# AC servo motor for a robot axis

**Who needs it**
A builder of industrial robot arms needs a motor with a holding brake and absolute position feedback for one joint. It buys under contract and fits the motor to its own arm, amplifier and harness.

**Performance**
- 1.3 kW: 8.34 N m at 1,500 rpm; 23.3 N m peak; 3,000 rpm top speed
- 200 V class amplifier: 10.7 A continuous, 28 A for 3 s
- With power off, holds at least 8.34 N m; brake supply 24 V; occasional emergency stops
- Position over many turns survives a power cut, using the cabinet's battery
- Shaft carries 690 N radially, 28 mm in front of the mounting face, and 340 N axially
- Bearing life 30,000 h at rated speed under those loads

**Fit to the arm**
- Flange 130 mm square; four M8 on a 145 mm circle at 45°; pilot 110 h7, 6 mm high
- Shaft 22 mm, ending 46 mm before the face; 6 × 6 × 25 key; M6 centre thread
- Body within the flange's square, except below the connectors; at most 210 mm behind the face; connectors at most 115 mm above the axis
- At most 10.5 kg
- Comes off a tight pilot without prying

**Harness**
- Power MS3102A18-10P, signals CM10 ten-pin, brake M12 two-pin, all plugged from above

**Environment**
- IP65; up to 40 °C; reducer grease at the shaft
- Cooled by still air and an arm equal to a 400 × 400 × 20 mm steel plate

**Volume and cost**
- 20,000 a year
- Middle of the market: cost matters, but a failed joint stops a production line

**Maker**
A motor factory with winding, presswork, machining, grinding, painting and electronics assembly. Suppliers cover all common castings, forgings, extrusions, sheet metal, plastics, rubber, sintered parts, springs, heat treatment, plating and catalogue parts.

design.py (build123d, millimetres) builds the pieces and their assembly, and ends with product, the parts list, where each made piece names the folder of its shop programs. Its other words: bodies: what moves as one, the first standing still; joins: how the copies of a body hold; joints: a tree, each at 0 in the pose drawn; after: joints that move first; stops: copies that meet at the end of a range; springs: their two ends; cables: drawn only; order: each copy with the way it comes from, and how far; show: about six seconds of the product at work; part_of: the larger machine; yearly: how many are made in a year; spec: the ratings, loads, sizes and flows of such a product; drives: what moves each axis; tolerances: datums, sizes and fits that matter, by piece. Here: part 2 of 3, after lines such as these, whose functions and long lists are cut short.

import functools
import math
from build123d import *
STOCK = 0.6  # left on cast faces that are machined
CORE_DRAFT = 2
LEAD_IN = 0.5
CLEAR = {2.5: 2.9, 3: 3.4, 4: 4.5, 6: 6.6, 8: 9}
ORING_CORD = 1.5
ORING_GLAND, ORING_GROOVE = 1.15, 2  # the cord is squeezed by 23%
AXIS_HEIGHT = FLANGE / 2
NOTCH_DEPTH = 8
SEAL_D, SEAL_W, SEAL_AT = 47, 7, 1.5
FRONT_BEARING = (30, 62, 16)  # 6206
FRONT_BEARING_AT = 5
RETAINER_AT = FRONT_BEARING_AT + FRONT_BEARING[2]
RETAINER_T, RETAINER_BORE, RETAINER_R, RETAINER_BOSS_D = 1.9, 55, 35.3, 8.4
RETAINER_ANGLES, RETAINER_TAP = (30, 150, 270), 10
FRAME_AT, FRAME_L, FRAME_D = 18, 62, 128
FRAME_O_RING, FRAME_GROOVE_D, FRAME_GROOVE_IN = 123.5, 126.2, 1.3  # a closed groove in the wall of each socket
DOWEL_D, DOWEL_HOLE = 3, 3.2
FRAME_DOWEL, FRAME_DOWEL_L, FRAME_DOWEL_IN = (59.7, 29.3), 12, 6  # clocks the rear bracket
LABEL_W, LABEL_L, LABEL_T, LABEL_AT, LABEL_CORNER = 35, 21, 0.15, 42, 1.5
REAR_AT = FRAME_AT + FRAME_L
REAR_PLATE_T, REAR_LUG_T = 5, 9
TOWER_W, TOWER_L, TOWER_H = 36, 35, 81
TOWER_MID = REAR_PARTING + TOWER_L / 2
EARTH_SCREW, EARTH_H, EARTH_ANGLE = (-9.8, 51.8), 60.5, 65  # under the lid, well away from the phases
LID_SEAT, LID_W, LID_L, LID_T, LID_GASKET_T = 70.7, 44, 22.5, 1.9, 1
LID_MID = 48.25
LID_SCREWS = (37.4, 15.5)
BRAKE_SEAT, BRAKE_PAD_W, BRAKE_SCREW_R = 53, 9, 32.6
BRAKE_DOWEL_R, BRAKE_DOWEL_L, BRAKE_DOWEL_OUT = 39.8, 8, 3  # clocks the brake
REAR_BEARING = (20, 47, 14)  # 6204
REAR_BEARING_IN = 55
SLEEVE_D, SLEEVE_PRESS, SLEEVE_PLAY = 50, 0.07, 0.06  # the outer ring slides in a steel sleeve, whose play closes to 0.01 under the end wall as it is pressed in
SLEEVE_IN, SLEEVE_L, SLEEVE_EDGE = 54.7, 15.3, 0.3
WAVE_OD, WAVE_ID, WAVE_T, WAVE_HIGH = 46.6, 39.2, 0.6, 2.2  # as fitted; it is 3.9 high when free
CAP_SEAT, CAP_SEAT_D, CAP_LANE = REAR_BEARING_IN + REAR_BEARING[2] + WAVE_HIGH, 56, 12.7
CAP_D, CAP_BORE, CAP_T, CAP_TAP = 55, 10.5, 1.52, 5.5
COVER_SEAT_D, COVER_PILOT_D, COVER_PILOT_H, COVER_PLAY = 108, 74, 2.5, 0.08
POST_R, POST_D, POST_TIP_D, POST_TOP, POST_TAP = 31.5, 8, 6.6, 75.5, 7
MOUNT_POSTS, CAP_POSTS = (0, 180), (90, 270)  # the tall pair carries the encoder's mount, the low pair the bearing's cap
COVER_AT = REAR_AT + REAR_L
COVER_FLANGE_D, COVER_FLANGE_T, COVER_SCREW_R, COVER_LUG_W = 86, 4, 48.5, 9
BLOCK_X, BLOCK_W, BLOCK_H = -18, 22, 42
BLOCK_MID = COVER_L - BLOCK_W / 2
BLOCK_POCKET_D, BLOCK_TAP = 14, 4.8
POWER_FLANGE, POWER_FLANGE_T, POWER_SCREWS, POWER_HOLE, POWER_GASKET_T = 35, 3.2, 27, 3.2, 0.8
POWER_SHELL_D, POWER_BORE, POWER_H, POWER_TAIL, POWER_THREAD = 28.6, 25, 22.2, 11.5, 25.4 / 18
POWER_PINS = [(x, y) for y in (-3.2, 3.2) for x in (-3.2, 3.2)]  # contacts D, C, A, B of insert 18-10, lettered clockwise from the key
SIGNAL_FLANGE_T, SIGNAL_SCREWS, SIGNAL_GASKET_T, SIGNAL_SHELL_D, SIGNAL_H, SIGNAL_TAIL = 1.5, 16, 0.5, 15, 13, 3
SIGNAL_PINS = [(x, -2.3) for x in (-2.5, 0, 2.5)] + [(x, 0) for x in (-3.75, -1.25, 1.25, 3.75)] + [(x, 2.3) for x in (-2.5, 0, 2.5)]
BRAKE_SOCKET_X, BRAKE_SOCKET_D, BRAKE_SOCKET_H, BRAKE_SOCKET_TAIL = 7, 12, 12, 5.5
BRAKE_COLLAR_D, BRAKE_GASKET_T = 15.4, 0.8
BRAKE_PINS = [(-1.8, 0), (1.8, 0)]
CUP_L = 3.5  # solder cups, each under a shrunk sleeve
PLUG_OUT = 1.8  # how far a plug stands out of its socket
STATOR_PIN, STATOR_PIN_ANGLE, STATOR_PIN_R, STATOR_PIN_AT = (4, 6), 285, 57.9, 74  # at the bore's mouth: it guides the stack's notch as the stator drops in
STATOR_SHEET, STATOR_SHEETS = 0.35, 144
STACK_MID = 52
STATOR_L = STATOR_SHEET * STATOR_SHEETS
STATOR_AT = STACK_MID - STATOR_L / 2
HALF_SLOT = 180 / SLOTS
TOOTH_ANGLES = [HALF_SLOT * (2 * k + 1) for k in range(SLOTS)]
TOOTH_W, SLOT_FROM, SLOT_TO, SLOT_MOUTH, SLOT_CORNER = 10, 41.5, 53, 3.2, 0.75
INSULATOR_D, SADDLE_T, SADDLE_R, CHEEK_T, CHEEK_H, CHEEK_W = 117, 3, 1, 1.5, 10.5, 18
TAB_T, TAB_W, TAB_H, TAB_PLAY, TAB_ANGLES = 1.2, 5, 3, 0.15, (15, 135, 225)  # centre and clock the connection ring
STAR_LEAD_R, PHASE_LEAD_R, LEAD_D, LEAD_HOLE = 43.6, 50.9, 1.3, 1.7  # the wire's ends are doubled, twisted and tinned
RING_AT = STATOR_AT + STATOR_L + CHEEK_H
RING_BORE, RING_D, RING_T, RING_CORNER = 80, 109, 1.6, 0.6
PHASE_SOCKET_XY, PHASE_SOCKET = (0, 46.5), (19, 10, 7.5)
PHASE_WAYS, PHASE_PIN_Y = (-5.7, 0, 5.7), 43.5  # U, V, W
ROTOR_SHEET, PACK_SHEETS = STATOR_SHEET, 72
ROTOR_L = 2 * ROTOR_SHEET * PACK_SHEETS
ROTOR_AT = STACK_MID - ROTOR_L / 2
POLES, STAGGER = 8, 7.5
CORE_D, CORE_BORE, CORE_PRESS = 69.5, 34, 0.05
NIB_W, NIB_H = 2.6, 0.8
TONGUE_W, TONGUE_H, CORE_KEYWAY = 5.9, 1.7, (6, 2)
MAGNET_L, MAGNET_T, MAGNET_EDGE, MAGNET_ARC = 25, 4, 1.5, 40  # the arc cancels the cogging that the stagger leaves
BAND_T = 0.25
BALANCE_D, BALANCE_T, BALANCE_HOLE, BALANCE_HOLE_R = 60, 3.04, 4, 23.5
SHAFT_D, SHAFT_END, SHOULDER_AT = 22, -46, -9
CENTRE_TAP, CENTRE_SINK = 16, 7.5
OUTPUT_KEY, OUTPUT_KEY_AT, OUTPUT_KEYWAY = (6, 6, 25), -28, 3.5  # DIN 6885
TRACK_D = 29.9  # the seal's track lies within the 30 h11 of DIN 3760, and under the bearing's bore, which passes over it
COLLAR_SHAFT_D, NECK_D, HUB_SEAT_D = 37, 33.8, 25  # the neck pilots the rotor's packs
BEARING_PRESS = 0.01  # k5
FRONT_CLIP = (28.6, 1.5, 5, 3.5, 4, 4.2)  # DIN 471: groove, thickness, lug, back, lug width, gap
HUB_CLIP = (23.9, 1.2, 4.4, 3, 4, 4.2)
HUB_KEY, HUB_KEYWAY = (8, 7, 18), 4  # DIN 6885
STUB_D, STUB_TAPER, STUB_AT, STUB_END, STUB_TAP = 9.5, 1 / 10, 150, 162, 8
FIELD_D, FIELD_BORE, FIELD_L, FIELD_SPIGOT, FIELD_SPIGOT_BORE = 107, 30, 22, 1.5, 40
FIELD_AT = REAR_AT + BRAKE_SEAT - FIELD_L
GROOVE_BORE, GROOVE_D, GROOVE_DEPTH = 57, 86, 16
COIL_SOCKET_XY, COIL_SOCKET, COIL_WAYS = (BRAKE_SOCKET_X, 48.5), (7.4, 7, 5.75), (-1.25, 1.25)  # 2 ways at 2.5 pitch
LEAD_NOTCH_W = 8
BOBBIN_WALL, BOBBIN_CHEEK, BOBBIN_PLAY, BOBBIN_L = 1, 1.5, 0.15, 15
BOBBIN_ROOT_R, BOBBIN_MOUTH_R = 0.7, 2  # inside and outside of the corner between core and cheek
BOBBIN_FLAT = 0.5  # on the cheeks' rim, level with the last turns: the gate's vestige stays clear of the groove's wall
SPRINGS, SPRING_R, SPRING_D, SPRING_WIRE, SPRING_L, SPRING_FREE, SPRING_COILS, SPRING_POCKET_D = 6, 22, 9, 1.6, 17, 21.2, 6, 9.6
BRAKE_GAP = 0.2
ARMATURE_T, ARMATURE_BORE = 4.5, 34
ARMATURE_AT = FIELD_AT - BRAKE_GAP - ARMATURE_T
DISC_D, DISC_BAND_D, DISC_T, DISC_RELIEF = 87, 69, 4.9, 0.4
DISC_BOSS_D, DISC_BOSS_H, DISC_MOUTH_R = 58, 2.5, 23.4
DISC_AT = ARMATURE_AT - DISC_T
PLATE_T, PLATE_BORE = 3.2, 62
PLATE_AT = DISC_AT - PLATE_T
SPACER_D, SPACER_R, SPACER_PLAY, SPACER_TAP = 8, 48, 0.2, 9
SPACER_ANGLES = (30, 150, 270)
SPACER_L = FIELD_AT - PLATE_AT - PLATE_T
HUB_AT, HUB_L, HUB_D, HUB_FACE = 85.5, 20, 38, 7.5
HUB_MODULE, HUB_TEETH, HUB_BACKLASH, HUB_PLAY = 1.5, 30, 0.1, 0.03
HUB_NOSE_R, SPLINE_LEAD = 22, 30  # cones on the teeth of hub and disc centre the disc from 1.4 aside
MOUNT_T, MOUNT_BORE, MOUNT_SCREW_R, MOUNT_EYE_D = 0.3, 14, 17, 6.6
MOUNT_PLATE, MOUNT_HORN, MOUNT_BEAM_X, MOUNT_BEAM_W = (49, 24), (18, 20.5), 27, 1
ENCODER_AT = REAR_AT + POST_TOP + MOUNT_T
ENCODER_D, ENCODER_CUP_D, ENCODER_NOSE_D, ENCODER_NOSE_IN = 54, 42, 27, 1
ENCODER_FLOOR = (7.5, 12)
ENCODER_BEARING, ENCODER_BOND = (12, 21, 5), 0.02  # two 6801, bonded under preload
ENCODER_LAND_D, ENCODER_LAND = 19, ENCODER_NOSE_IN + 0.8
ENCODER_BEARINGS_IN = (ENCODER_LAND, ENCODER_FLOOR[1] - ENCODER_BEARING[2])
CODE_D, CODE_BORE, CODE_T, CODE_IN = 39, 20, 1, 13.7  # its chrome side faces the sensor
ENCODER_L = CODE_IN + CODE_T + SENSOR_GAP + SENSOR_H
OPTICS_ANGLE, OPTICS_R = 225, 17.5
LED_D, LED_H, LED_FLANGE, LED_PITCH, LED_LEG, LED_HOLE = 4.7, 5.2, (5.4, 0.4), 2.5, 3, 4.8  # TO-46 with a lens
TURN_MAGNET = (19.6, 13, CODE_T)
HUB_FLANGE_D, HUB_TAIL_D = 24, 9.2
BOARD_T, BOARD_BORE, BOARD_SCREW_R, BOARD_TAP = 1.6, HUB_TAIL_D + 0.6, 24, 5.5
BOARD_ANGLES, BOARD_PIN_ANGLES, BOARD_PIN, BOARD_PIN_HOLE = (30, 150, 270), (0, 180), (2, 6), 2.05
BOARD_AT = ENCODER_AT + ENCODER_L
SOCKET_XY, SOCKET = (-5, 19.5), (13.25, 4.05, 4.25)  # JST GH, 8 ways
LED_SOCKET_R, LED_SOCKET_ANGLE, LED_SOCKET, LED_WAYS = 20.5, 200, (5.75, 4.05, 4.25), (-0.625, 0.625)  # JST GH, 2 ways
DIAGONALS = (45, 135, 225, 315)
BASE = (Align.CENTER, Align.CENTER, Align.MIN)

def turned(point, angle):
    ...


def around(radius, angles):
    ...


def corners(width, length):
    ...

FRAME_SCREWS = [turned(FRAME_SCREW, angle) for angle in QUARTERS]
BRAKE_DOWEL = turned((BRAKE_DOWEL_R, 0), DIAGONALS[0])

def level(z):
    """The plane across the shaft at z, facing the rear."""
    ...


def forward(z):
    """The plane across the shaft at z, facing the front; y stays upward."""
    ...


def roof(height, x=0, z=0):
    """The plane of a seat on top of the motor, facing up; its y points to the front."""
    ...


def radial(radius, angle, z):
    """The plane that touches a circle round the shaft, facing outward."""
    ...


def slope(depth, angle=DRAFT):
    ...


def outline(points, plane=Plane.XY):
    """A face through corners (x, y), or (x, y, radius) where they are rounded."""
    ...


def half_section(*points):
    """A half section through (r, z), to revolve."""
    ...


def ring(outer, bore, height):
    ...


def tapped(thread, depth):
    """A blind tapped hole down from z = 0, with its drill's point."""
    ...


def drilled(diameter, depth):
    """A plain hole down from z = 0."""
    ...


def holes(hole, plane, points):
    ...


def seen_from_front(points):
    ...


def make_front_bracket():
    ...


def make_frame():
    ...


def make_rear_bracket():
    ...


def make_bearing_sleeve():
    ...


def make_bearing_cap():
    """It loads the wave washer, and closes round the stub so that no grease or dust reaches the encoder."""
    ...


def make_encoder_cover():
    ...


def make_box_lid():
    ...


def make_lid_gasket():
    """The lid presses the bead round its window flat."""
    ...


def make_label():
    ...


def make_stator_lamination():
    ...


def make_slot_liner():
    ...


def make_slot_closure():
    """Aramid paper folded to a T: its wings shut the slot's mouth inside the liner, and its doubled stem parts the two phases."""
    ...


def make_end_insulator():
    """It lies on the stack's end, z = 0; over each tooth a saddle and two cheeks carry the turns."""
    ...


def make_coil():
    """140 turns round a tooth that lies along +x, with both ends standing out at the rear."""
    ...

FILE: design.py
def connection_ring_outline():
    floor, half, out = SLOT_TO + (CHEEK_T - TAB_T) / 2 - TAB_PLAY, TAB_W / 2 + TAB_PLAY, RING_D / 2 + 1
    with BuildSketch() as face:
        Circle(RING_D / 2)
        Circle(RING_BORE / 2, mode=Mode.SUBTRACT)
        for angle in TAB_ANGLES:
            add(outline([turned(p, angle) for p in ((out, half), (floor, half, RING_CORNER), (floor, -half, RING_CORNER), (out, -half))]), mode=Mode.SUBTRACT)
    return face.sketch


def make_connection_ring():
    """A board whose four buried layers are the three phases and the star point; only the soldered pads lie open, 3 or more apart."""
    with BuildPart() as board:
        with BuildSketch():
            add(connection_ring_outline())
            with Locations(around(STAR_LEAD_R, TOOTH_ANGLES) + around(PHASE_LEAD_R, TOOTH_ANGLES) + [(x, PHASE_PIN_Y) for x in PHASE_WAYS]):
                Circle(LEAD_HOLE / 2, mode=Mode.SUBTRACT)
        extrude(amount=RING_T)
    return board.part


# ---------------------------------------------------------------- rotor

CORE_END = ROTOR_AT + ROTOR_L + BALANCE_T + 1
REAR_BEARING_AT = REAR_AT + REAR_BEARING_IN
FRONT_CLIP_AT = FRONT_BEARING_AT - FRONT_CLIP[1]
HUB_CLIP_AT = HUB_AT + HUB_L
FRONT_SEAT_D, CORE_SEAT_D, REAR_SEAT_D = FRONT_BEARING[0] + BEARING_PRESS, CORE_BORE + CORE_PRESS, REAR_BEARING[0] + BEARING_PRESS


def stub_radius(station):
    return (STUB_D - STUB_TAPER * (station - STUB_AT)) / 2


def shaft_front(grind=0.0):
    """(r, z) from the output end to the collar; grind is the stock on the ground faces."""
    end, track, seat, collar = SHAFT_D / 2 + grind, TRACK_D / 2 + grind, FRONT_SEAT_D / 2 + grind, COLLAR_SHAFT_D / 2
    return [(end - 1, SHAFT_END), (end, SHAFT_END + 1), (end, SHOULDER_AT), (track - 1, SHOULDER_AT), (track, SHOULDER_AT + 2), (track, SEAL_AT),
            (seat, SEAL_AT + LEAD_IN), (seat, RETAINER_AT), (collar, RETAINER_AT)]


def shaft_rear(grind=0.0):
    """(r, z) from the encoder's taper to the collar."""
    tip, core = stub_radius(STUB_END - LEAD_IN) + grind, CORE_SEAT_D / 2 + grind
    points = [(tip - LEAD_IN, STUB_END), (tip, STUB_END - LEAD_IN), (STUB_D / 2 + grind, STUB_AT)]
    for r, start, stop in ((REAR_SEAT_D / 2 + grind, STUB_AT, REAR_BEARING_AT), (HUB_SEAT_D / 2 - HUB_PLAY / 2, REAR_BEARING_AT, HUB_AT), (NECK_D / 2, HUB_AT, CORE_END + LEAD_IN)):
        points += [(r - LEAD_IN, start), (r, start - LEAD_IN), (r, stop)]
    return points + [(core, CORE_END), (core, ROTOR_AT - BALANCE_T), (COLLAR_SHAFT_D / 2, ROTOR_AT - BALANCE_T)]


def keyway_plane(radius, depth, at):
    """The floor of a keyway on the underside of the shaft; its x runs along the shaft."""
    return Plane((0, depth - radius, at), x_dir=(0, 0, 1), z_dir=(0, -1, 0))


OUTPUT_KEY_SEAT = keyway_plane(SHAFT_D / 2, OUTPUT_KEYWAY, OUTPUT_KEY_AT)
HUB_KEY_SEAT = keyway_plane(HUB_SEAT_D / 2, HUB_KEYWAY, HUB_AT + HUB_L / 2)
CORE_KEYWAY_AT, CORE_KEYWAY_L = (ROTOR_AT + HUB_AT) / 2, HUB_AT - ROTOR_AT + CORE_KEYWAY[0]  # it runs out through the neck
CORE_KEY_SEAT = keyway_plane(CORE_BORE / 2, CORE_KEYWAY[1], CORE_KEYWAY_AT)
CLIP_GROOVES = ((FRONT_CLIP[0], FRONT_CLIP_AT - 0.1, FRONT_CLIP[1] + 0.1), (HUB_CLIP[0], HUB_CLIP_AT, HUB_CLIP[1] + 0.1))


def make_shaft():
    with BuildPart() as shaft:
        revolve(half_section((0, SHAFT_END), *shaft_front(), *shaft_rear()[::-1], (0, STUB_END)), Axis.Z)
        for floor, at, width in CLIP_GROOVES:
            revolve(half_section((floor / 2, at), (20, at), (20, at + width), (floor / 2, at + width)), Axis.Z, mode=Mode.SUBTRACT)
        for seat, (width, height, length) in ((OUTPUT_KEY_SEAT, OUTPUT_KEY), (HUB_KEY_SEAT, HUB_KEY), (CORE_KEY_SEAT, (CORE_KEYWAY[0], 2 * CORE_KEYWAY[1], CORE_KEYWAY_L))):
            with BuildSketch(seat):
                SlotOverall(length, width)
            extrude(amount=height, mode=Mode.SUBTRACT)
        add(holes(tapped(6, CENTRE_TAP), forward(SHAFT_END), [(0, 0)]), mode=Mode.SUBTRACT)
        revolve(half_section((0, SHAFT_END), (CENTRE_SINK / 2, SHAFT_END), (0, SHAFT_END + slope(CENTRE_SINK / 2, 60))), Axis.Z, mode=Mode.SUBTRACT)
        add(holes(tapped(4, STUB_TAP), level(STUB_END), [(0, 0)]), mode=Mode.SUBTRACT)
    return shaft.part


def key(width, height, length):
    with BuildPart() as part:
        with BuildSketch():
            SlotOverall(length, width)
        extrude(amount=height)
    return part.part


def make_output_key():
    return key(*OUTPUT_KEY)


def make_hub_key():
    return key(*HUB_KEY)


def make_rotor_lamination():
    """Its tongue runs in the shaft's keyway, half the stagger beside a pole: the rear pack is turned over, which gives the whole of it."""
    with BuildPart() as lamination:
        with BuildSketch():
            Circle(CORE_D / 2)
            with PolarLocations(CORE_D / 2, POLES, 180 / POLES - STAGGER / 2):  # nibs that space the magnets
                RectangleRounded(2 * NIB_H, NIB_W, 0.3)
            Circle(CORE_BORE / 2, mode=Mode.SUBTRACT)
            with Locations((0, -CORE_BORE / 2)):
                RectangleRounded(TONGUE_W, 2 * TONGUE_H, 0.4)
        extrude(amount=ROTOR_SHEET)
    return lamination.part


def make_magnet():
    inner = CORE_D / 2
    foot, edge = turned((inner, 0), MAGNET_ARC / 2), turned((inner + MAGNET_EDGE, 0), MAGNET_ARC / 2)
    with BuildPart() as magnet:
        with BuildSketch():
            with BuildLine():
                ThreePointArc((foot[0], -foot[1]), (inner, 0), foot)
                Line(foot, edge)
                ThreePointArc(edge, (inner + MAGNET_T, 0), (edge[0], -edge[1]))
                Line((edge[0], -edge[1]), (foot[0], -foot[1]))
            make_face()
        extrude(amount=MAGNET_L, dir=(0, 0, 1))
    return magnet.part


def make_magnet_band():
    return ring(CORE_D + 2 * (MAGNET_T + BAND_T), CORE_D + 2 * MAGNET_T, ROTOR_L)


def make_balance_ring():
    with BuildPart() as part:
        with BuildSketch():
            Circle(BALANCE_D / 2)
            Circle(CORE_BORE / 2, mode=Mode.SUBTRACT)
            with PolarLocations(BALANCE_HOLE_R, 12):  # take the balancing putty
                Circle(BALANCE_HOLE / 2, mode=Mode.SUBTRACT)
        extrude(amount=BALANCE_T)
    return part.part


def make_bearing_retainer():
    with BuildPart() as retainer:
        with BuildSketch():
            Circle(RETAINER_R + RETAINER_BOSS_D / 2)
            Circle(RETAINER_BORE / 2, mode=Mode.SUBTRACT)
            with Locations(around(RETAINER_R, RETAINER_ANGLES)):
                Circle(CLEAR[4] / 2, mode=Mode.SUBTRACT)
        extrude(amount=RETAINER_T)
    return retainer.part


# ---------------------------------------------------------------- brake

def make_brake_field():
    """The pole face lies on z = 0."""
    rim, bore, spigot, top = FIELD_D / 2, FIELD_BORE / 2, SLEEVE_D / 2 - 0.02, FIELD_L + FIELD_SPIGOT
    with BuildPart() as field:
        revolve(half_section((bore + LEAD_IN, 0), (rim - LEAD_IN, 0), (rim, LEAD_IN), (rim, FIELD_L - LEAD_IN), (rim - LEAD_IN, FIELD_L), (spigot, FIELD_L), (spigot, top - 0.3), (spigot - 0.3, top),
                             (FIELD_SPIGOT_BORE / 2, top), (FIELD_SPIGOT_BORE / 2, FIELD_L), (bore, FIELD_L), (bore, LEAD_IN)), Axis.Z)
        add(ring(GROOVE_D, GROOVE_BORE, GROOVE_DEPTH), mode=Mode.SUBTRACT)
        with BuildSketch():
            with Locations((COIL_SOCKET_XY[0], GROOVE_D / 2 - 4)):  # takes the coil's socket
                Rectangle(LEAD_NOTCH_W, 20, align=(Align.CENTER, Align.MIN))
        extrude(amount=GROOVE_DEPTH, mode=Mode.SUBTRACT)
        with BuildSketch():
            with PolarLocations(SPRING_R, SPRINGS):
                Circle(SPRING_POCKET_D / 2)
        extrude(amount=SPRING_L - BRAKE_GAP, mode=Mode.SUBTRACT)
        add(holes(tapped(4, SPACER_TAP), forward(0), seen_from_front(around(SPACER_R, SPACER_ANGLES))), mode=Mode.SUBTRACT)
        add(holes(drilled(4, FIELD_L - GROOVE_DEPTH), level(FIELD_L), around(BRAKE_SCREW_R, DIAGONALS)), mode=Mode.SUBTRACT)  # M4
        add(holes(drilled(DOWEL_D, FIELD_L - GROOVE_DEPTH), level(FIELD_L), [BRAKE_DOWEL]), mode=Mode.SUBTRACT)
    return field.part


BOBBIN_BORE, BOBBIN_D = GROOVE_BORE + 2 * BOBBIN_PLAY, GROOVE_D - 2 * BOBBIN_PLAY
BOBBIN_CORE_D, BRAKE_COIL_D = BOBBIN_BORE + 2 * BOBBIN_CHEEK, BOBBIN_D - 1


def make_brake_bobbin():
    """The cheeks are thickest where the mould parts, at y = 0; the gate lies there, on the flat."""
    bore, mouth, rim, flat = BOBBIN_BORE / 2, BOBBIN_BORE / 2 + 0.15, BOBBIN_D / 2 + 1, BOBBIN_D / 2 - BOBBIN_FLAT
    with BuildPart() as bobbin:
        Cylinder(BOBBIN_D / 2, BOBBIN_L, align=BASE)
        cheek = [(-rim, 2 * BOBBIN_CHEEK - BOBBIN_WALL), (rim, BOBBIN_WALL)]
        extrude(outline(cheek + [(y, BOBBIN_L - z) for y, z in cheek[::-1]], Plane.YZ), rim, both=True, mode=Mode.SUBTRACT)
        Cylinder(BOBBIN_CORE_D / 2, BOBBIN_L, align=BASE)
        fillet(bobbin.edges().filter_by(GeomType.ELLIPSE).sort_by(SortBy.LENGTH)[:2], BOBBIN_ROOT_R)
        extrude(outline([(flat + slope(rim), -rim), (rim, -rim), (rim, rim), (flat - slope(rim), rim)]), BOBBIN_L, mode=Mode.SUBTRACT)
        split(bisect_by=Plane.ZX)
        mirror(about=Plane.ZX)
        revolve(half_section((0, 0), (mouth, 0), (bore, BOBBIN_L / 2), (mouth, BOBBIN_L), (0, BOBBIN_L)), Axis.Z, mode=Mode.SUBTRACT)
        fillet([e for e in bobbin.edges().filter_by(GeomType.CIRCLE) if abs(e.radius - mouth) < 0.01], BOBBIN_MOUTH_R)
    return bobbin.part


def make_brake_coil():
    """Its first layers follow the bobbin's rounded corners."""
    core, rim, length = BOBBIN_CORE_D / 2, BRAKE_COIL_D / 2, BOBBIN_L - 2 * BOBBIN_CHEEK
    with BuildPart() as coil:
        revolve(half_section((core, 0, BOBBIN_ROOT_R), (rim, 0), (rim, length), (core, length, BOBBIN_ROOT_R)), Axis.Z)
    return coil.part


def make_brake_spring():
    return ring(SPRING_D, SPRING_D - 2 * SPRING_WIRE, SPRING_L)


def make_brake_armature():
    with BuildPart() as armature:
        with BuildSketch():
            Circle(FIELD_D / 2)
            Circle(ARMATURE_BORE / 2, mode=Mode.SUBTRACT)
            with PolarLocations(SPACER_R + 5, 3, SPACER_ANGLES[0]):  # the spacers take its torque
                SlotCenterToCenter(10, SPACER_D + SPACER_PLAY, mode=Mode.SUBTRACT)
        extrude(amount=ARMATURE_T)
    return armature.part


def make_brake_plate():
    with BuildPart() as plate:
        with BuildSketch():
            Circle(FIELD_D / 2 + 0.3)
            Circle(PLATE_BORE / 2, mode=Mode.SUBTRACT)
            with Locations(around(SPACER_R, SPACER_ANGLES)):
                Circle(CLEAR[4] / 2, mode=Mode.SUBTRACT)
        extrude(amount=PLATE_T)
    return plate.part


def make_brake_spacer():
    with BuildPart() as spacer:
        add(ring(SPACER_D, CLEAR[4], SPACER_L))
        chamfer(spacer.edges().filter_by(GeomType.CIRCLE).group_by(SortBy.RADIUS)[-1], 0.3)
    return spacer.part


def toothed(root, tip, thicker):
    """The outline of the brake hub's involute teeth, one of them on +x; thicker is added at the pitch circle."""
    pitch = HUB_MODULE * HUB_TEETH / 2
    base = pitch * math.cos(math.radians(20))
    involute = lambda r: math.tan(a := math.acos(min(base / r, 1))) - a
    half = lambda r: math.degrees((math.pi * HUB_MODULE / 2 + thicker) / (2 * pitch) + involute(pitch) - involute(r))
    with BuildSketch() as teeth:
        with BuildLine():
            for angle in (360 * k / HUB_TEETH for k in range(HUB_TEETH)):
                rise, fall = ([turned((r, 0), angle + side * half(r)) for r in (root, pitch, tip)] for side in (-1, 1))
                ThreePointArc(*rise)
                Line(rise[-1], fall[-1])
                ThreePointArc(*fall)
                Line(fall[0], turned((root, 0), angle + 360 / HUB_TEETH - half(root)))
        make_face()
    return teeth.sketch


HUB_PITCH_R = HUB_MODULE * HUB_TEETH / 2
HUB_TIP_R = HUB_PITCH_R + HUB_MODULE
HUB_CONE_L = (HUB_TIP_R - HUB_NOSE_R) / slope(1, SPLINE_LEAD)
HUB_KEYWAY_TO = HUB_SEAT_D / 2 + HUB_KEY[1] - HUB_KEYWAY + 0.3


def make_brake_hub():
    bore = HUB_SEAT_D / 2
    with BuildPart() as hub:
        revolve(half_section((0, 0), (HUB_D / 2 - LEAD_IN, 0), (HUB_D / 2, LEAD_IN), (HUB_D / 2, HUB_L), (0, HUB_L)), Axis.Z)
        extrude(level(HUB_L - HUB_FACE) * toothed(HUB_PITCH_R - 1.25 * HUB_MODULE, HUB_TIP_R, -HUB_BACKLASH), HUB_FACE, dir=(0, 0, 1))
        revolve(half_section((HUB_NOSE_R, HUB_L), (HUB_TIP_R, HUB_L - HUB_CONE_L), (HUB_TIP_R + 1, HUB_L - HUB_CONE_L), (HUB_TIP_R + 1, HUB_L)), Axis.Z, mode=Mode.SUBTRACT)
        revolve(half_section((0, 0), (bore + LEAD_IN, 0), (bore, LEAD_IN), (bore, HUB_L), (0, HUB_L)), Axis.Z, mode=Mode.SUBTRACT)
        with BuildSketch():
            Rectangle(HUB_KEYWAY_TO, HUB_KEY[0], align=(Align.MIN, Align.CENTER))
        extrude(amount=HUB_L, mode=Mode.SUBTRACT)
    return hub.part


def brake_disc(skin=0.0):
    """One pressing of friction compound, with no glue line; skin is the stock on its two friction faces. The front one lies on z = 0."""
    rim, band, boss, front, back = DISC_D / 2, DISC_BAND_D / 2, DISC_BOSS_D / 2, -DISC_BOSS_H, DISC_T - DISC_RELIEF
    tips, roots, wider = HUB_PITCH_R - 0.7 * HUB_MODULE, HUB_PITCH_R + 1.15 * HUB_MODULE, slope(back - front)
    cone = (DISC_MOUTH_R - tips + 1) / slope(1, SPLINE_LEAD)
    with BuildPart() as disc:
        revolve(half_section((DISC_MOUTH_R, front), (boss - 0.2, front), (boss, DISC_RELIEF, 1), (band - DISC_RELIEF, DISC_RELIEF), (band + skin, -skin), (rim - slope(back + skin), -skin), (rim, back),
                             (rim, DISC_T + skin), (band + skin, DISC_T + skin), (band - DISC_RELIEF, back), (tips - 1, back), (tips - 1, front + cone)), Axis.Z)
        loft([level(front) * toothed(tips + wider, roots + wider, HUB_BACKLASH + 2 * wider), level(back) * toothed(tips, roots, HUB_BACKLASH)], ruled=True, mode=Mode.SUBTRACT)
    return disc.part


def make_brake_disc():
    return brake_disc()


# ---------------------------------------------------------------- encoder

ENCODER_SCREWS = around(MOUNT_SCREW_R, (90, 270))

@functools.cache
def encoder_body_casting():
    (front, floor), land, seat, top = ENCODER_FLOOR, ENCODER_LAND_D / 2 - STOCK, ENCODER_BEARING[1] / 2 - STOCK, ENCODER_L + STOCK
    with BuildPart() as casting:
        revolve(half_section((land - 0.1, ENCODER_NOSE_IN), (ENCODER_NOSE_D / 2, ENCODER_NOSE_IN), (ENCODER_NOSE_D / 2 + 0.3, front, 1), (ENCODER_D / 2, front), (ENCODER_D / 2 - 0.3, top), (ENCODER_CUP_D / 2 + 0.3, top),
                             (ENCODER_CUP_D / 2, floor, 0.8), (seat, floor), (seat - 0.35, ENCODER_LAND + STOCK), (land, ENCODER_LAND + STOCK)), Axis.Z)
        with BuildSketch(forward(front)):  # two feet stand proud of the nose, so that the mount is free to flex
            with PolarLocations(MOUNT_SCREW_R - 0.75, 2, 90):
                SlotCenterToCenter(1.5, 6.5)
        extrude(amount=front + STOCK, taper=CORE_DRAFT)
    return casting.part


def make_encoder_body():
    (front, floor), seat, land = ENCODER_FLOOR, (ENCODER_BEARING[1] + ENCODER_BOND) / 2, ENCODER_LAND_D / 2
    with BuildPart() as body:
        add(encoder_body_casting())
        revolve(half_section((0, -1), (30, -1), (30, 0), (land, 0), (land, ENCODER_LAND), (seat, ENCODER_LAND), (seat, floor - 0.3),
                             (seat + 0.3, floor), (seat + 0.3, ENCODER_L), (30, ENCODER_L), (30, ENCODER_L + 1), (0, ENCODER_L + 1)), Axis.Z, mode=Mode.SUBTRACT)
        add(holes(drilled(BOARD_PIN[0], ENCODER_L - front), level(ENCODER_L), around(BOARD_SCREW_R, BOARD_PIN_ANGLES)), mode=Mode.SUBTRACT)
        add(holes(drilled(LED_HOLE, floor - front), level(floor), around(OPTICS_R, [OPTICS_ANGLE])), mode=Mode.SUBTRACT)
        add(holes(tapped(2.5, BOARD_TAP), level(ENCODER_L), around(BOARD_SCREW_R, BOARD_ANGLES)), mode=Mode.SUBTRACT)
        add(holes(tapped(2.5, BOARD_TAP + 1), forward(0), ENCODER_SCREWS), mode=Mode.SUBTRACT)
    return body.part


TAPER_FLOOR = STUB_END - ENCODER_AT + 0.6  # the stub's end stays free, so that the screw draws the taper tight
CENTRE_SCREW_IN, CENTRE_SCREW_BORE = STUB_END - ENCODER_AT + 6, 7.5
ENCODER_HUB_FROM, ENCODER_HUB_TO = -1.5, ENCODER_L + BOARD_T


def encoder_hub_outside():
    """(r, z) from the front: bearing seats, shoulder, the flange for disc and magnet, the magnet's seat, and the tail that closes the board's bore."""
    seat, floor, flange, magnet, tail = (ENCODER_BEARING[0] - ENCODER_BOND) / 2, ENCODER_FLOOR[1], HUB_FLANGE_D / 2, TURN_MAGNET[1] / 2 - 0.05, HUB_TAIL_D / 2
    return [(seat - 0.3, ENCODER_HUB_FROM), (seat, ENCODER_HUB_FROM + 0.3), (seat, floor), (7.2, floor), (7.2, floor + 0.5), (flange, floor + 0.5), (flange, CODE_IN), (magnet, CODE_IN),
            (magnet, CODE_IN + CODE_T), (tail, CODE_IN + CODE_T), (tail, ENCODER_HUB_TO)]


def encoder_hub_taper():
    """(r, z) of the bore of 1 : 10, from its mouth."""
    mouth = stub_radius(ENCODER_AT + ENCODER_HUB_FROM + 0.3)
    return [(mouth + 0.3, ENCODER_HUB_FROM), (mouth, ENCODER_HUB_FROM + 0.3), (stub_radius(ENCODER_AT + TAPER_FLOOR), TAPER_FLOOR)]


def make_encoder_hub():
    head, jack = CENTRE_SCREW_BORE / 2, 5 / 2  # the centre screw passes through an M5, which jacks the hub off
    with BuildPart() as hub:
        revolve(half_section(*encoder_hub_outside(), (head, ENCODER_HUB_TO), (head, CENTRE_SCREW_IN), (jack, CENTRE_SCREW_IN), (jack, TAPER_FLOOR), *encoder_hub_taper()[::-1]), Axis.Z)
    return hub.part


def make_encoder_mount():
    """A plate on two pairs of slender beams: those to the posts yield along x, those to the encoder along y, and both take its torque lengthwise."""
    (width, height), (horn_x, horn_y), beam = MOUNT_PLATE, MOUNT_HORN, MOUNT_BEAM_W
    tie, outer, inner = horn_y - 2.5, MOUNT_BEAM_X + beam / 2, MOUNT_BEAM_X - beam / 2
    with BuildPart() as mount:
        with BuildSketch() as leaf:
            RectangleRounded(2 * outer, 2 * horn_y, 2)
            with Locations((0, (horn_y + height / 2) / 2 + 1), (0, -(horn_y + height / 2) / 2 - 1)):
                RectangleRounded(2 * horn_x, horn_y - height / 2 + 2, 1, mode=Mode.SUBTRACT)
            with GridLocations(0, 2 * MOUNT_SCREW_R, 1, 2):
                Rectangle(2 * horn_x + 1, beam)
                Circle(MOUNT_EYE_D / 2)
            with GridLocations(POST_R + inner, 0, 2, 1):
                SlotCenterToCenter(POST_R - inner, MOUNT_EYE_D)
            with GridLocations(inner + width / 2, 0, 2, 1):
                SlotOverall(2 * tie, inner - width / 2, rotation=90, mode=Mode.SUBTRACT)
            on_beam = lambda v: abs(abs(abs(v.Y) - MOUNT_SCREW_R) - beam / 2) < 0.01 and abs(v.X) < horn_x + 0.01 or abs(abs(v.X) - outer) < 0.01 and abs(v.Y) < MOUNT_EYE_D
            fillet(leaf.vertices().filter_by(on_beam), 0.8)
            Circle(MOUNT_BORE / 2, mode=Mode.SUBTRACT)
            with Locations(ENCODER_SCREWS):
                Circle(CLEAR[2.5] / 2, mode=Mode.SUBTRACT)
            with Locations(around(POST_R, MOUNT_POSTS)):
                Circle(CLEAR[3] / 2, mode=Mode.SUBTRACT)
        extrude(amount=MOUNT_T)
    return mount.part


def make_encoder_board():
    with BuildPart() as board:
        with BuildSketch():
            Circle(ENCODER_D / 2)
            Circle(BOARD_BORE / 2, mode=Mode.SUBTRACT)
            with Locations(around(BOARD_SCREW_R, BOARD_ANGLES)):
                Circle(1.35, mode=Mode.SUBTRACT)
            with Locations(around(BOARD_SCREW_R, BOARD_PIN_ANGLES)):
                Circle(BOARD_PIN_HOLE / 2, mode=Mode.SUBTRACT)
        extrude(amount=BOARD_T)
    return board.part


def make_code_disc():
    return ring(CODE_D, CODE_BORE, CODE_T)


def make_turn_magnet():
    return ring(*TURN_MAGNET)


def make_led():
    """Its flange bears on z = 0; the lens in the can's end makes the light parallel."""
    (flange, thickness), can = LED_FLANGE, LED_D / 2
    with BuildPart() as led:
        revolve(half_section((0, -thickness), (flange / 2, -thickness), (flange / 2, 0), (can, 0), (can, LED_H - 1.2), (can - 0.3, LED_H - 1.2), (can - 0.8, LED_H, 1.5), (0, LED_H)), Axis.Z)
        with BuildSketch(level(-thickness)):
            with GridLocations(LED_PITCH, 0, 2, 1):
                Circle(0.25)
        extrude(amount=thickness - LED_LEG)
    return led.part


# ---------------------------------------------------------------- plugs inside the motor

def header(width, depth, height):
    """It stands on z = 0 and its mouth faces +y; the rib on the floor keys the plug."""
    with BuildPart() as socket:
        Box(width, depth, height, align=BASE)
        with Locations((0, 0.8, 0.6)):
            Box(width - 2, depth, height - 1.2, align=BASE, mode=Mode.SUBTRACT)
        with Locations((width / 6, 0, 0.6)):
            Box(0.6, depth, 0.4, align=BASE)
    return socket.part


def plug(width, depth, height):
    with BuildPart() as part:
        with Locations((0, 0.8 - depth / 2, 0.6)):
            Box(width - 2, depth - 0.8 + PLUG_OUT, height - 1.2, align=(Align.CENTER, Align.MIN, Align.MIN))
        with Locations((width / 6, 0, 0.6)):
            Box(0.7, 3 * depth, 0.45, align=BASE, mode=Mode.SUBTRACT)
    return part.part


def make_encoder_socket():
    return header(*SOCKET)


def make_encoder_plug():
    return plug(*SOCKET)


def make_led_socket():
    return header(*LED_SOCKET)


def make_led_plug():
    return plug(*LED_SOCKET)


def make_phase_socket():
    return header(*PHASE_SOCKET)


def make_phase_plug():
    return plug(*PHASE_SOCKET)


def make_coil_socket():
    return header(*COIL_SOCKET)


def make_coil_plug():
    return plug(*COIL_SOCKET)


# ---------------------------------------------------------------- connectors; their seats lie on z = 0

def square_flange(size, screws, hole, bore, thickness):
    with BuildPart() as flange:
        with BuildSketch():
            RectangleRounded(size, size, 2.5)
            Circle(bore / 2, mode=Mode.SUBTRACT)
            with Locations(corners(screws, screws)):
                Circle(hole / 2, mode=Mode.SUBTRACT)
        extrude(amount=thickness)
    return flange.part


def insert(diameter, pins, pin_d, low, high):
    with BuildPart() as part:
        with BuildSketch(level(low)):
            Circle(diameter / 2)
            with Locations(pins):
                Circle(pin_d / 2, mode=Mode.SUBTRACT)
        extrude(amount=high - low)
    return part.part


def contacts(pins, pin_d, low, high):
    with BuildPart() as part:
        with BuildSketch(level(low - CUP_L)):
            with Locations(pins):
                Circle(pin_d / 2)
        extrude(amount=high - low + CUP_L)
        fillet(part.edges().group_by(Axis.Z)[-1], 0.45 * pin_d)
    return part.part


def make_power_shell():
    crest, bore, first = POWER_SHELL_D / 2, POWER_BORE / 2, POWER_FLANGE_T + 2
    thread = [p for k in range(11) for p in ((crest - 0.7, first + k * POWER_THREAD), (crest, first + (k + 0.5) * POWER_THREAD))]
    with BuildPart() as shell:
        add(square_flange(POWER_FLANGE, POWER_SCREWS, POWER_HOLE, POWER_BORE, POWER_FLANGE_T))
        revolve(half_section((bore - 1.5, -POWER_TAIL), (bore + 0.2, -POWER_TAIL), (bore + 0.2, 0), (crest - 0.7, 0), *thread, (crest - 0.6, POWER_H - 1.4), (crest - 0.6, POWER_H, 0.4),
                             (bore, POWER_H), (bore, 6), (bore - 1.5, 6)), Axis.Z)
        with Locations((-bore, 0, 6)):  # keys the plug, between contacts D and A
            Box(1.6, 1.8, POWER_H - 7, align=BASE)
    return shell.part


def make_power_insert():
    return insert(POWER_BORE - 3, POWER_PINS, 2.4, -POWER_TAIL, 6)


def make_power_pins():
    return contacts(POWER_PINS, 2.4, -POWER_TAIL, POWER_H - 3.5)


def make_power_gasket():
    return square_flange(POWER_FLANGE, POWER_SCREWS, POWER_HOLE, POWER_BORE + 1, POWER_GASKET_T)


def make_signal_shell():
    outer = SIGNAL_SHELL_D / 2
    with BuildPart() as shell:
        add(square_flange(BLOCK_W, SIGNAL_SCREWS, CLEAR[2.5], SIGNAL_SHELL_D - 2, SIGNAL_FLANGE_T))
        revolve(half_section((outer - 2, -SIGNAL_TAIL), (outer - 1, -SIGNAL_TAIL), (outer - 1, 0), (outer, 0), (outer, 7), (outer - 0.6, 7.5), (outer - 0.6, 8.5), (outer, 9), (outer, SIGNAL_H - 0.5),
                             (outer - 0.5, SIGNAL_H), (outer - 1.5, SIGNAL_H), (outer - 1.5, 4), (outer - 2, 4)), Axis.Z)
        with Locations((0, outer - 1.5, 4)):  # keys the plug
            Box(1.2, 1.2, SIGNAL_H - 5, align=BASE)
    return shell.part


def make_signal_insert():
    return insert(SIGNAL_SHELL_D - 4, SIGNAL_PINS, 1, -SIGNAL_TAIL, 4)


def make_signal_pins():
    return contacts(SIGNAL_PINS, 1, -SIGNAL_TAIL, SIGNAL_H - 3)


def make_signal_gasket():
    return square_flange(BLOCK_W, SIGNAL_SCREWS, CLEAR[2.5], BLOCK_POCKET_D, SIGNAL_GASKET_T)


def make_brake_shell():
    outer = BRAKE_SOCKET_D / 2
    with BuildPart() as shell:
        revolve(half_section((outer - 1.5, -BRAKE_SOCKET_TAIL), (outer, -BRAKE_SOCKET_TAIL), (outer, 0), (BRAKE_COLLAR_D / 2, 0), (BRAKE_COLLAR_D / 2, 2.5), (outer, 2.5), (outer, BRAKE_SOCKET_H - 0.5),
                             (outer - 0.5, BRAKE_SOCKET_H), (outer - 1.5, BRAKE_SOCKET_H)), Axis.Z)
        with Locations((0, outer - 1.5, 4)):  # keys the plug
            Box(1.2, 1.2, BRAKE_SOCKET_H - 5, align=BASE)
    return shell.part


def make_brake_insert():
    return insert(BRAKE_SOCKET_D - 3, BRAKE_PINS, 1, -BRAKE_SOCKET_TAIL, 4)


def make_brake_pins():
    return contacts(BRAKE_PINS, 1, -BRAKE_SOCKET_TAIL, BRAKE_SOCKET_H - 2)


def make_brake_gasket():
    return ring(BRAKE_COLLAR_D, BRAKE_SOCKET_D, BRAKE_GASKET_T)


def make_brake_nut():
    with BuildPart() as nut:
        with BuildSketch():
            RegularPolygon(7, 6, major_radius=False)
            Circle(BRAKE_SOCKET_D / 2, mode=Mode.SUBTRACT)
        extrude(amount=2.5)
    return nut.part


LUG_T, LUG_KNEE, LUG_BEND, LUG_BARREL_L, BARREL_H = 0.8, 4.8, 35, 6.2, 2.2
LUG_BARREL = Plane((LUG_KNEE, 0, 0), x_dir=(1, 0, -slope(1, LUG_BEND)), z_dir=(slope(1, LUG_BEND), 0, 1))


def make_earth_lug():
    """Its barrel is bent down, toward the way under the box."""
    with BuildPart() as lug:
        with BuildSketch():
            Circle(4)
            Rectangle(LUG_KNEE + 0.4, 4, align=(Align.MIN, Align.CENTER))
            Circle(2.15, mode=Mode.SUBTRACT)
        extrude(amount=LUG_T)
        with Locations(LUG_BARREL):
            Box(2, 4, LUG_T, align=(Align.MIN, Align.CENTER, Align.MIN))
        with Locations(LUG_BARREL.location * Location((0.7, 0, BARREL_H), (0, 90, 0))):
            Cylinder(2.15, LUG_BARREL_L - 0.7, align=BASE)
    return lug.part


# ---------------------------------------------------------------- standard parts

def bearing_ring(size, outer):
    bore, outside, width = size
    split = bore + 0.32 * (outside - bore)
    with BuildPart() as part:
        add(ring(outside, split + 0.1, width) if outer else ring(split, bore, width))
        chamfer(part.edges().filter_by(GeomType.CIRCLE).group_by(SortBy.RADIUS)[-1 if outer else 0], width / 20)
    return part.part


def make_front_outer_ring():
    return bearing_ring(FRONT_BEARING, True)


def make_front_inner_ring():
    return bearing_ring(FRONT_BEARING, False)


def make_rear_outer_ring():
    return bearing_ring(REAR_BEARING, True)


def make_rear_inner_ring():
    return bearing_ring(REAR_BEARING, False)


def make_encoder_outer_ring():
    return bearing_ring(ENCODER_BEARING, True)


def make_encoder_inner_ring():
    return bearing_ring(ENCODER_BEARING, False)


def make_oil_seal():
    """The air side lies on z = 0; the open side, with the garter spring, faces the reducer's grease."""
    r, h, w = TRACK_D / 2, (SEAL_D - TRACK_D) / 2, SEAL_W
    case = [(0.93, 0), (1, 0.1), (1, 0.9), (0.93, 1), (0.76, 1), (0.72, 0.95), (0.72, 0.28)]
    lips = [(0.3, 0.28), (0.25, 0.42), (0.3, 0.56), (0.41, 0.62), (0.41, 0.7), (0.3, 0.76), (0.36, 0.8), (0.36, 0.88), (0.3, 0.95), (0.23, 0.95), (0, 0.72), (0.205, 0.28), (0.21, 0.18),
            (0, 0.1), (0, 0.04), (0.22, 0)]
    with BuildPart() as seal:
        revolve(half_section(*[(r + a * h, b * w) for a, b in case], *[(r + a * w, b * w) for a, b in lips]), Axis.Z)
    return seal.part


def make_wave_washer():
    wave = (WAVE_HIGH - WAVE_T) / 2
    rim = lambda d: Edge.make_spline([(*turned((d / 2, 0), a), wave + wave * math.cos(math.radians(3 * a))) for a in range(0, 360, 10)], periodic=True)
    with BuildPart() as washer:
        extrude(Face.make_surface_from_curves(rim(WAVE_ID), rim(WAVE_OD)), amount=WAVE_T, dir=(0, 0, 1))
    return washer.part


def circlip(groove, thickness, lug, back, lug_w, gap):
    inner, across = groove / 2, (gap + lug_w) / 2
    with BuildPart() as clip:
        with BuildSketch():
            with Locations((0, 0.2 * back)):
                Circle(inner + 0.8 * back)
            with Locations((-across, -0.6 * inner), (across, -0.6 * inner)):
                Rectangle(lug_w, inner + lug, align=(Align.CENTER, Align.MAX))
            Circle(inner + lug, mode=Mode.INTERSECT)
            Circle(inner, mode=Mode.SUBTRACT)
            Rectangle(gap, inner + 2 * lug, align=(Align.CENTER, Align.MAX), mode=Mode.SUBTRACT)
            down = math.sqrt((inner + lug - 2) ** 2 - across**2)
            with Locations((-across, -down), (across, -down)):
                Circle(1, mode=Mode.SUBTRACT)
        extrude(amount=thickness)
    return clip.part


def make_front_circlip():
    return circlip(*FRONT_CLIP)


def make_hub_circlip():
    return circlip(*HUB_CLIP)


def o_ring(bore):
    with BuildPart() as part:
        Torus((bore + ORING_CORD) / 2, ORING_CORD / 2)
    return part.part


def make_frame_o_ring():
    return o_ring(FRAME_O_RING)


def make_cover_o_ring():
    return o_ring(COVER_PILOT_D)


def screw(thread, length, head, height, crown, socket=None):
    """The head bears on z = 0; crown rounds its edge; socket is the hexagon's size, else it has a cross."""
    with BuildPart() as part:
        revolve(half_section((0, -length), (0.39 * thread, -length), (thread / 2, 0.11 * thread - length), (thread / 2, 0), (head / 2, 0), (head / 2, height, crown), (0, height)), Axis.Z)
        with BuildSketch(level(height)):
            if socket:
                RegularPolygon(socket / 2, 6, major_radius=False)
            else:
                with PolarLocations(0, 2, 0, 180):
                    Rectangle(0.52 * head, 0.12 * head)
        extrude(amount=-0.55 * height, mode=Mode.SUBTRACT)
    return part.part


def make_frame_screw():
    return screw(6, 25, 10, 6, 0.6, 5)


def make_retainer_screw():
    return screw(4, 10, 7.6, 2.2, 1.9, 2.5)


def make_plate_screw():
    return screw(4, 20, 7.6, 2.2, 1.9, 2.5)


def make_brake_screw():
    return screw(4, 14, 7, 4, 0.4, 3)


def make_cover_screw():
    return screw(3, 8, 5.5, 3, 0.3, 2.5)


def make_centre_screw():
    return screw(4, 12, 7, 4, 0.4, 3)


def make_earth_screw():
    return screw(4, 8, 8, 3.1, 1.6)


def make_box_screw():
    return screw(3, 10, 5.6, 2.4, 1.2)


def make_cap_screw():
    return screw(3, 6, 5.7, 1.65, 1.4, 2)


def make_mount_screw():
    return screw(3, 6, 5.6, 2.4, 1.2)


def make_small_screw():
    return screw(2.5, 6, 5, 2.1, 1.05)


def dowel(diameter, length):
    with BuildPart() as pin:
        Cylinder(diameter / 2, length, align=BASE)
        chamfer(pin.edges().filter_by(GeomType.CIRCLE), diameter / 10)
    return pin.part


def make_stator_pin():
    return dowel(*STATOR_PIN)


def make_frame_dowel():
    return dowel(DOWEL_D, FRAME_DOWEL_L)


def make_brake_dowel():
    return dowel(DOWEL_D, BRAKE_DOWEL_L)


def make_board_pin():
    return dowel(*BOARD_PIN)


PLAIN_WASHER_T, LOCK_WASHER_T, EARTH_WASHER_T, TOOTHED_WASHER_T = 0.5, 0.8, 0.9, 0.5


def make_plain_washer():
    return ring(6, 3.2, PLAIN_WASHER_T)


def make_toothed_washer():
    """As pressed flat; its teeth bite into the lug and the casting."""
    with BuildPart() as washer:
        with BuildSketch():
            Circle(4)
            Circle(2.15, mode=Mode.SUBTRACT)
            with PolarLocations(4, 11):
                Rectangle(1.8, 0.4, mode=Mode.SUBTRACT)
        extrude(amount=TOOTHED_WASHER_T)
    return washer.part


def split_washer(outer, bore, thickness):
    with BuildPart() as washer:
        add(ring(outer, bore, thickness))
        Box(outer, 0.3, 2 * thickness, align=(Align.MIN, Align.CENTER, Align.CENTER), mode=Mode.SUBTRACT)
    return washer.part


def make_lock_washer():
    return split_washer(6.2, 3.1, LOCK_WASHER_T)


def make_earth_washer():
    return split_washer(7.6, 4.1, EARTH_WASHER_T)


# ---------------------------------------------------------------- assembly

MOTOR = Plane((0, 0, AXIS_HEIGHT), x_dir=(-1, 0, 0), z_dir=(0, 1, 0)).location
OVER = Rot(180, 0, 0)  # turns a piece to face the front; its x stays
ABOUT = Rot(0, 180, 0)  # likewise; its y stays
POWER_SEAT = MOTOR * roof(TOWER_H, z=REAR_AT + TOWER_MID).location
LID_PLACE = MOTOR * roof(LID_SEAT, z=REAR_AT + LID_MID).location
BRAKE_SOCKET = LID_PLACE * Pos(BRAKE_SOCKET_X, 0, LID_GASKET_T + LID_T + BRAKE_GASKET_T)
SIGNAL_SEAT = MOTOR * roof(BLOCK_H, BLOCK_X, COVER_AT + BLOCK_MID).location
EARTH_SEAT = MOTOR * roof(EARTH_H, EARTH_SCREW[0], REAR_AT + EARTH_SCREW[1]).location
EARTH_LUG = Pos(0, 0, TOOTHED_WASHER_T) * Rot(0, 0, EARTH_ANGLE)
BOX_SCREW_SEATS = ([POWER_SEAT * Pos(x, y, POWER_GASKET_T + POWER_FLANGE_T) for x, y in corners(POWER_SCREWS, POWER_SCREWS)]
                   + [LID_PLACE * Pos(x, y, LID_GASKET_T + LID_T) for x, y in corners(*LID_SCREWS)])
SPRING_SPOTS = around(SPRING_R, [360 * k / SPRINGS for k in range(SPRINGS)])
BOBBIN_AT = FIELD_AT + GROOVE_DEPTH - BOBBIN_L
LED_SOCKET_XY = turned((LED_SOCKET_R, 0), LED_SOCKET_ANGLE)
O_RING_IN = FRAME_GROOVE_IN + ORING_GROOVE / 2


def at(station, spot=(0, 0), turn=0):
    return MOTOR * Pos(*spot, station) * Rot(0, 0, turn)


if __name__ == "__main__":
    stator_lamination, rotor_lamination, liner, insulator, coil, magnet = make_stator_lamination(), make_rotor_lamination(), make_slot_liner(), make_end_insulator(), make_coil(), make_magnet()
    frame_screw, small_screw, box_screw, lock_washer, plain_washer = make_frame_screw(), make_small_screw(), make_box_screw(), make_lock_washer(), make_plain_washer()
    closure, spring = make_slot_closure(), make_brake_spring()
    assembly = Compound(children=[
        at(0) * make_front_bracket(),  # Front bracket-1
        at(FRAME_AT) * make_frame(),  # Frame-1
        at(REAR_AT) * make_rear_bracket(),  # Rear bracket-1
        at(COVER_AT) * make_encoder_cover(),  # Encoder cover-1
        at(LABEL_AT) * make_label(),  # Label-1
        *[at(z) * make_frame_o_ring() for z in (FRAME_AT - O_RING_IN, REAR_AT + O_RING_IN)],  # Frame O-ring
        at(REAR_AT - FRAME_DOWEL_IN, FRAME_DOWEL) * make_frame_dowel(),  # Frame dowel-1
        at(COVER_AT + ORING_GLAND / 2) * make_cover_o_ring(),  # Cover O-ring-1
        *[at(NOTCH_DEPTH, spot) * OVER * frame_screw for spot in FRAME_SCREWS],  # Frame screw
        *[at(REAR_AT + REAR_LUG_T, spot) * frame_screw for spot in FRAME_SCREWS],  # Frame screw
        *[at(COVER_AT + COVER_FLANGE_T, spot) * make_cover_screw() for spot in around(COVER_SCREW_R, DIAGONALS)],  # Cover screw
        at(SEAL_AT) * OVER * make_oil_seal(),  # Oil seal-1
        at(FRONT_BEARING_AT) * make_front_outer_ring(),  # Front outer ring-1
        at(FRONT_BEARING_AT) * make_front_inner_ring(),  # Front inner ring-1
        at(RETAINER_AT) * make_bearing_retainer(),  # Bearing retainer-1
        *[at(RETAINER_AT + RETAINER_T, spot) * make_retainer_screw() for spot in around(RETAINER_R, RETAINER_ANGLES)],  # Retainer screw
        at(REAR_AT + SLEEVE_IN) * make_bearing_sleeve(),  # Bearing sleeve-1
        at(REAR_BEARING_AT) * make_rear_outer_ring(),  # Rear outer ring-1
        at(REAR_BEARING_AT) * make_rear_inner_ring(),  # Rear inner ring-1
        at(REAR_BEARING_AT + REAR_BEARING[2]) * make_wave_washer(),  # Wave washer-1
        at(REAR_AT + CAP_SEAT) * make_bearing_cap(),  # Bearing cap-1
        *[at(REAR_AT + CAP_SEAT + CAP_T, spot) * make_cap_screw() for spot in around(POST_R, CAP_POSTS)],  # Cap screw
        *[at(STATOR_AT + k * STATOR_SHEET) * stator_lamination for k in range(STATOR_SHEETS)],  # Stator lamination
        MOTOR * radial(STATOR_PIN_R, STATOR_PIN_ANGLE, STATOR_PIN_AT).location * make_stator_pin(),  # Stator pin-1
        *[at(STACK_MID, turn=angle - HALF_SLOT) * liner for angle in TOOTH_ANGLES],  # Slot liner
        *[at(STACK_MID, turn=angle - HALF_SLOT) * closure for angle in TOOTH_ANGLES],  # Slot closure
        at(STATOR_AT) * OVER * insulator,  # End insulator-1
        at(STATOR_AT + STATOR_L) * insulator,  # End insulator-2
        *[at(STACK_MID, turn=angle) * coil for angle in TOOTH_ANGLES],  # Coil
        at(RING_AT) * make_connection_ring(),  # Connection ring-1
        at(RING_AT + RING_T, PHASE_SOCKET_XY) * make_phase_socket(),  # Phase socket-1
        at(RING_AT + RING_T, PHASE_SOCKET_XY) * make_phase_plug(),  # Phase plug-1
        at(0) * make_shaft(),  # Shaft-1
        MOTOR * OUTPUT_KEY_SEAT.location * make_output_key(),  # Output key-1
        at(FRONT_CLIP_AT) * make_front_circlip(),  # Front circlip-1
        *[at(z) * make_balance_ring() for z in (ROTOR_AT - BALANCE_T, ROTOR_AT + ROTOR_L)],  # Balance ring
        *[at(ROTOR_AT + k * ROTOR_SHEET) * rotor_lamination for k in range(PACK_SHEETS)],  # Rotor lamination
        *[at(STACK_MID + (k + 1) * ROTOR_SHEET) * ABOUT * rotor_lamination for k in range(PACK_SHEETS)],  # Rotor lamination
        *[at(STACK_MID + side * ROTOR_L / 4 - MAGNET_L / 2, turn=side * STAGGER / 2 + k * 360 / POLES) * magnet for side in (-1, 1) for k in range(POLES)],  # Magnet
        at(ROTOR_AT) * make_magnet_band(),  # Magnet band-1
        MOTOR * HUB_KEY_SEAT.location * make_hub_key(),  # Hub key-1
        at(HUB_AT, turn=-90) * make_brake_hub(),  # Brake hub-1
        at(HUB_CLIP_AT, turn=180) * make_hub_circlip(),  # Hub circlip-1
        at(FIELD_AT) * make_brake_field(),  # Brake field-1
        at(BOBBIN_AT) * make_brake_bobbin(),  # Brake bobbin-1
        at(BOBBIN_AT + BOBBIN_CHEEK) * make_brake_coil(),  # Brake coil-1
        at(FIELD_AT + GROOVE_DEPTH, COIL_SOCKET_XY) * ABOUT * make_coil_socket(),  # Coil socket-1
        at(FIELD_AT + GROOVE_DEPTH, COIL_SOCKET_XY) * ABOUT * make_coil_plug(),  # Coil plug-1
        at(FIELD_AT + FIELD_L + BRAKE_DOWEL_OUT - BRAKE_DOWEL_L, BRAKE_DOWEL) * make_brake_dowel(),  # Brake dowel-1
        *[at(FIELD_AT - BRAKE_GAP, spot) * spring for spot in SPRING_SPOTS],  # Brake spring
        at(ARMATURE_AT) * make_brake_armature(),  # Brake armature-1
        at(DISC_AT, turn=-90) * make_brake_disc(),  # Brake disc-1
        *[at(FIELD_AT - SPACER_L, spot) * make_brake_spacer() for spot in around(SPACER_R, SPACER_ANGLES)],  # Brake spacer
        at(PLATE_AT) * make_brake_plate(),  # Brake plate-1
        *[at(PLATE_AT, spot) * OVER * make_plate_screw() for spot in around(SPACER_R, SPACER_ANGLES)],  # Plate screw
        *[at(COVER_AT + COVER_PILOT_H, spot) * make_brake_screw() for spot in around(BRAKE_SCREW_R, DIAGONALS)],  # Brake screw
        at(ENCODER_AT) * make_encoder_body(),  # Encoder body-1
        *[at(ENCODER_AT + z) * make_encoder_outer_ring() for z in ENCODER_BEARINGS_IN],  # Encoder outer ring
        *[at(ENCODER_AT + z) * make_encoder_inner_ring() for z in ENCODER_BEARINGS_IN],  # Encoder inner ring
        at(ENCODER_AT) * make_encoder_hub(),  # Encoder hub-1
        at(ENCODER_AT + CODE_IN) * make_code_disc(),  # Code disc-1
        at(ENCODER_AT + CODE_IN) * make_turn_magnet(),  # Turn magnet-1
        at(ENCODER_AT + ENCODER_FLOOR[0], turned((OPTICS_R, 0), OPTICS_ANGLE), OPTICS_ANGLE + 90) * make_led(),  # LED-1
        *[at(BOARD_AT + BOARD_T - BOARD_PIN[1], spot) * make_board_pin() for spot in around(BOARD_SCREW_R, BOARD_PIN_ANGLES)],  # Board pin
        at(BOARD_AT) * make_encoder_board(),  # Encoder board-1
        at(BOARD_AT + BOARD_T, SOCKET_XY) * make_encoder_socket(),  # Encoder socket-1
        at(BOARD_AT + BOARD_T, SOCKET_XY) * make_encoder_plug(),  # Encoder plug-1

        at(BOARD_AT + BOARD_T, LED_SOCKET_XY, LED_SOCKET_ANGLE - 90) * make_led_socket(),  # LED socket-1
        at(BOARD_AT + BOARD_T, LED_SOCKET_XY, LED_SOCKET_ANGLE - 90) * make_led_plug(),  # LED plug-1
        at(ENCODER_AT - MOUNT_T) * make_encoder_mount(),  # Encoder mount-1
        *[at(BOARD_AT + BOARD_T, spot) * small_screw for spot in around(BOARD_SCREW_R, BOARD_ANGLES)],  # Small screw
        *[at(ENCODER_AT - MOUNT_T, spot) * OVER * small_screw for spot in ENCODER_SCREWS],  # Small screw
        *[at(ENCODER_AT, spot) * make_mount_screw() for spot in around(POST_R, MOUNT_POSTS)],  # Mount screw
        at(ENCODER_AT + CENTRE_SCREW_IN) * make_centre_screw(),  # Centre screw-1
        EARTH_SEAT * make_toothed_washer(),  # Toothed washer-1
        EARTH_SEAT * EARTH_LUG * make_earth_lug(),  # Earth lug-1
        EARTH_SEAT * EARTH_LUG * Pos(0, 0, LUG_T) * make_earth_washer(),  # Earth washer-1
        EARTH_SEAT * EARTH_LUG * Pos(0, 0, LUG_T + EARTH_WASHER_T) * make_earth_screw(),  # Earth screw-1
        POWER_SEAT * make_power_gasket(),  # Power gasket-1
        POWER_SEAT * Pos(0, 0, POWER_GASKET_T) * make_power_shell(),  # Power shell-1
        POWER_SEAT * Pos(0, 0, POWER_GASKET_T) * make_power_insert(),  # Power insert-1
        POWER_SEAT * Pos(0, 0, POWER_GASKET_T) * make_power_pins(),  # Power pins-1
        LID_PLACE * make_lid_gasket(),  # Lid gasket-1
        LID_PLACE * Pos(0, 0, LID_GASKET_T) * make_box_lid(),  # Box lid-1
        BRAKE_SOCKET * Pos(0, 0, -BRAKE_GASKET_T) * make_brake_gasket(),  # Brake gasket-1
        BRAKE_SOCKET * make_brake_shell(),  # Brake shell-1
        BRAKE_SOCKET * make_brake_insert(),  # Brake insert-1
        BRAKE_SOCKET * make_brake_pins(),  # Brake pins-1
        BRAKE_SOCKET * Pos(0, 0, -BRAKE_GASKET_T - LID_T) * OVER * Rot(0, 0, 30) * make_brake_nut(),  # Brake nut-1
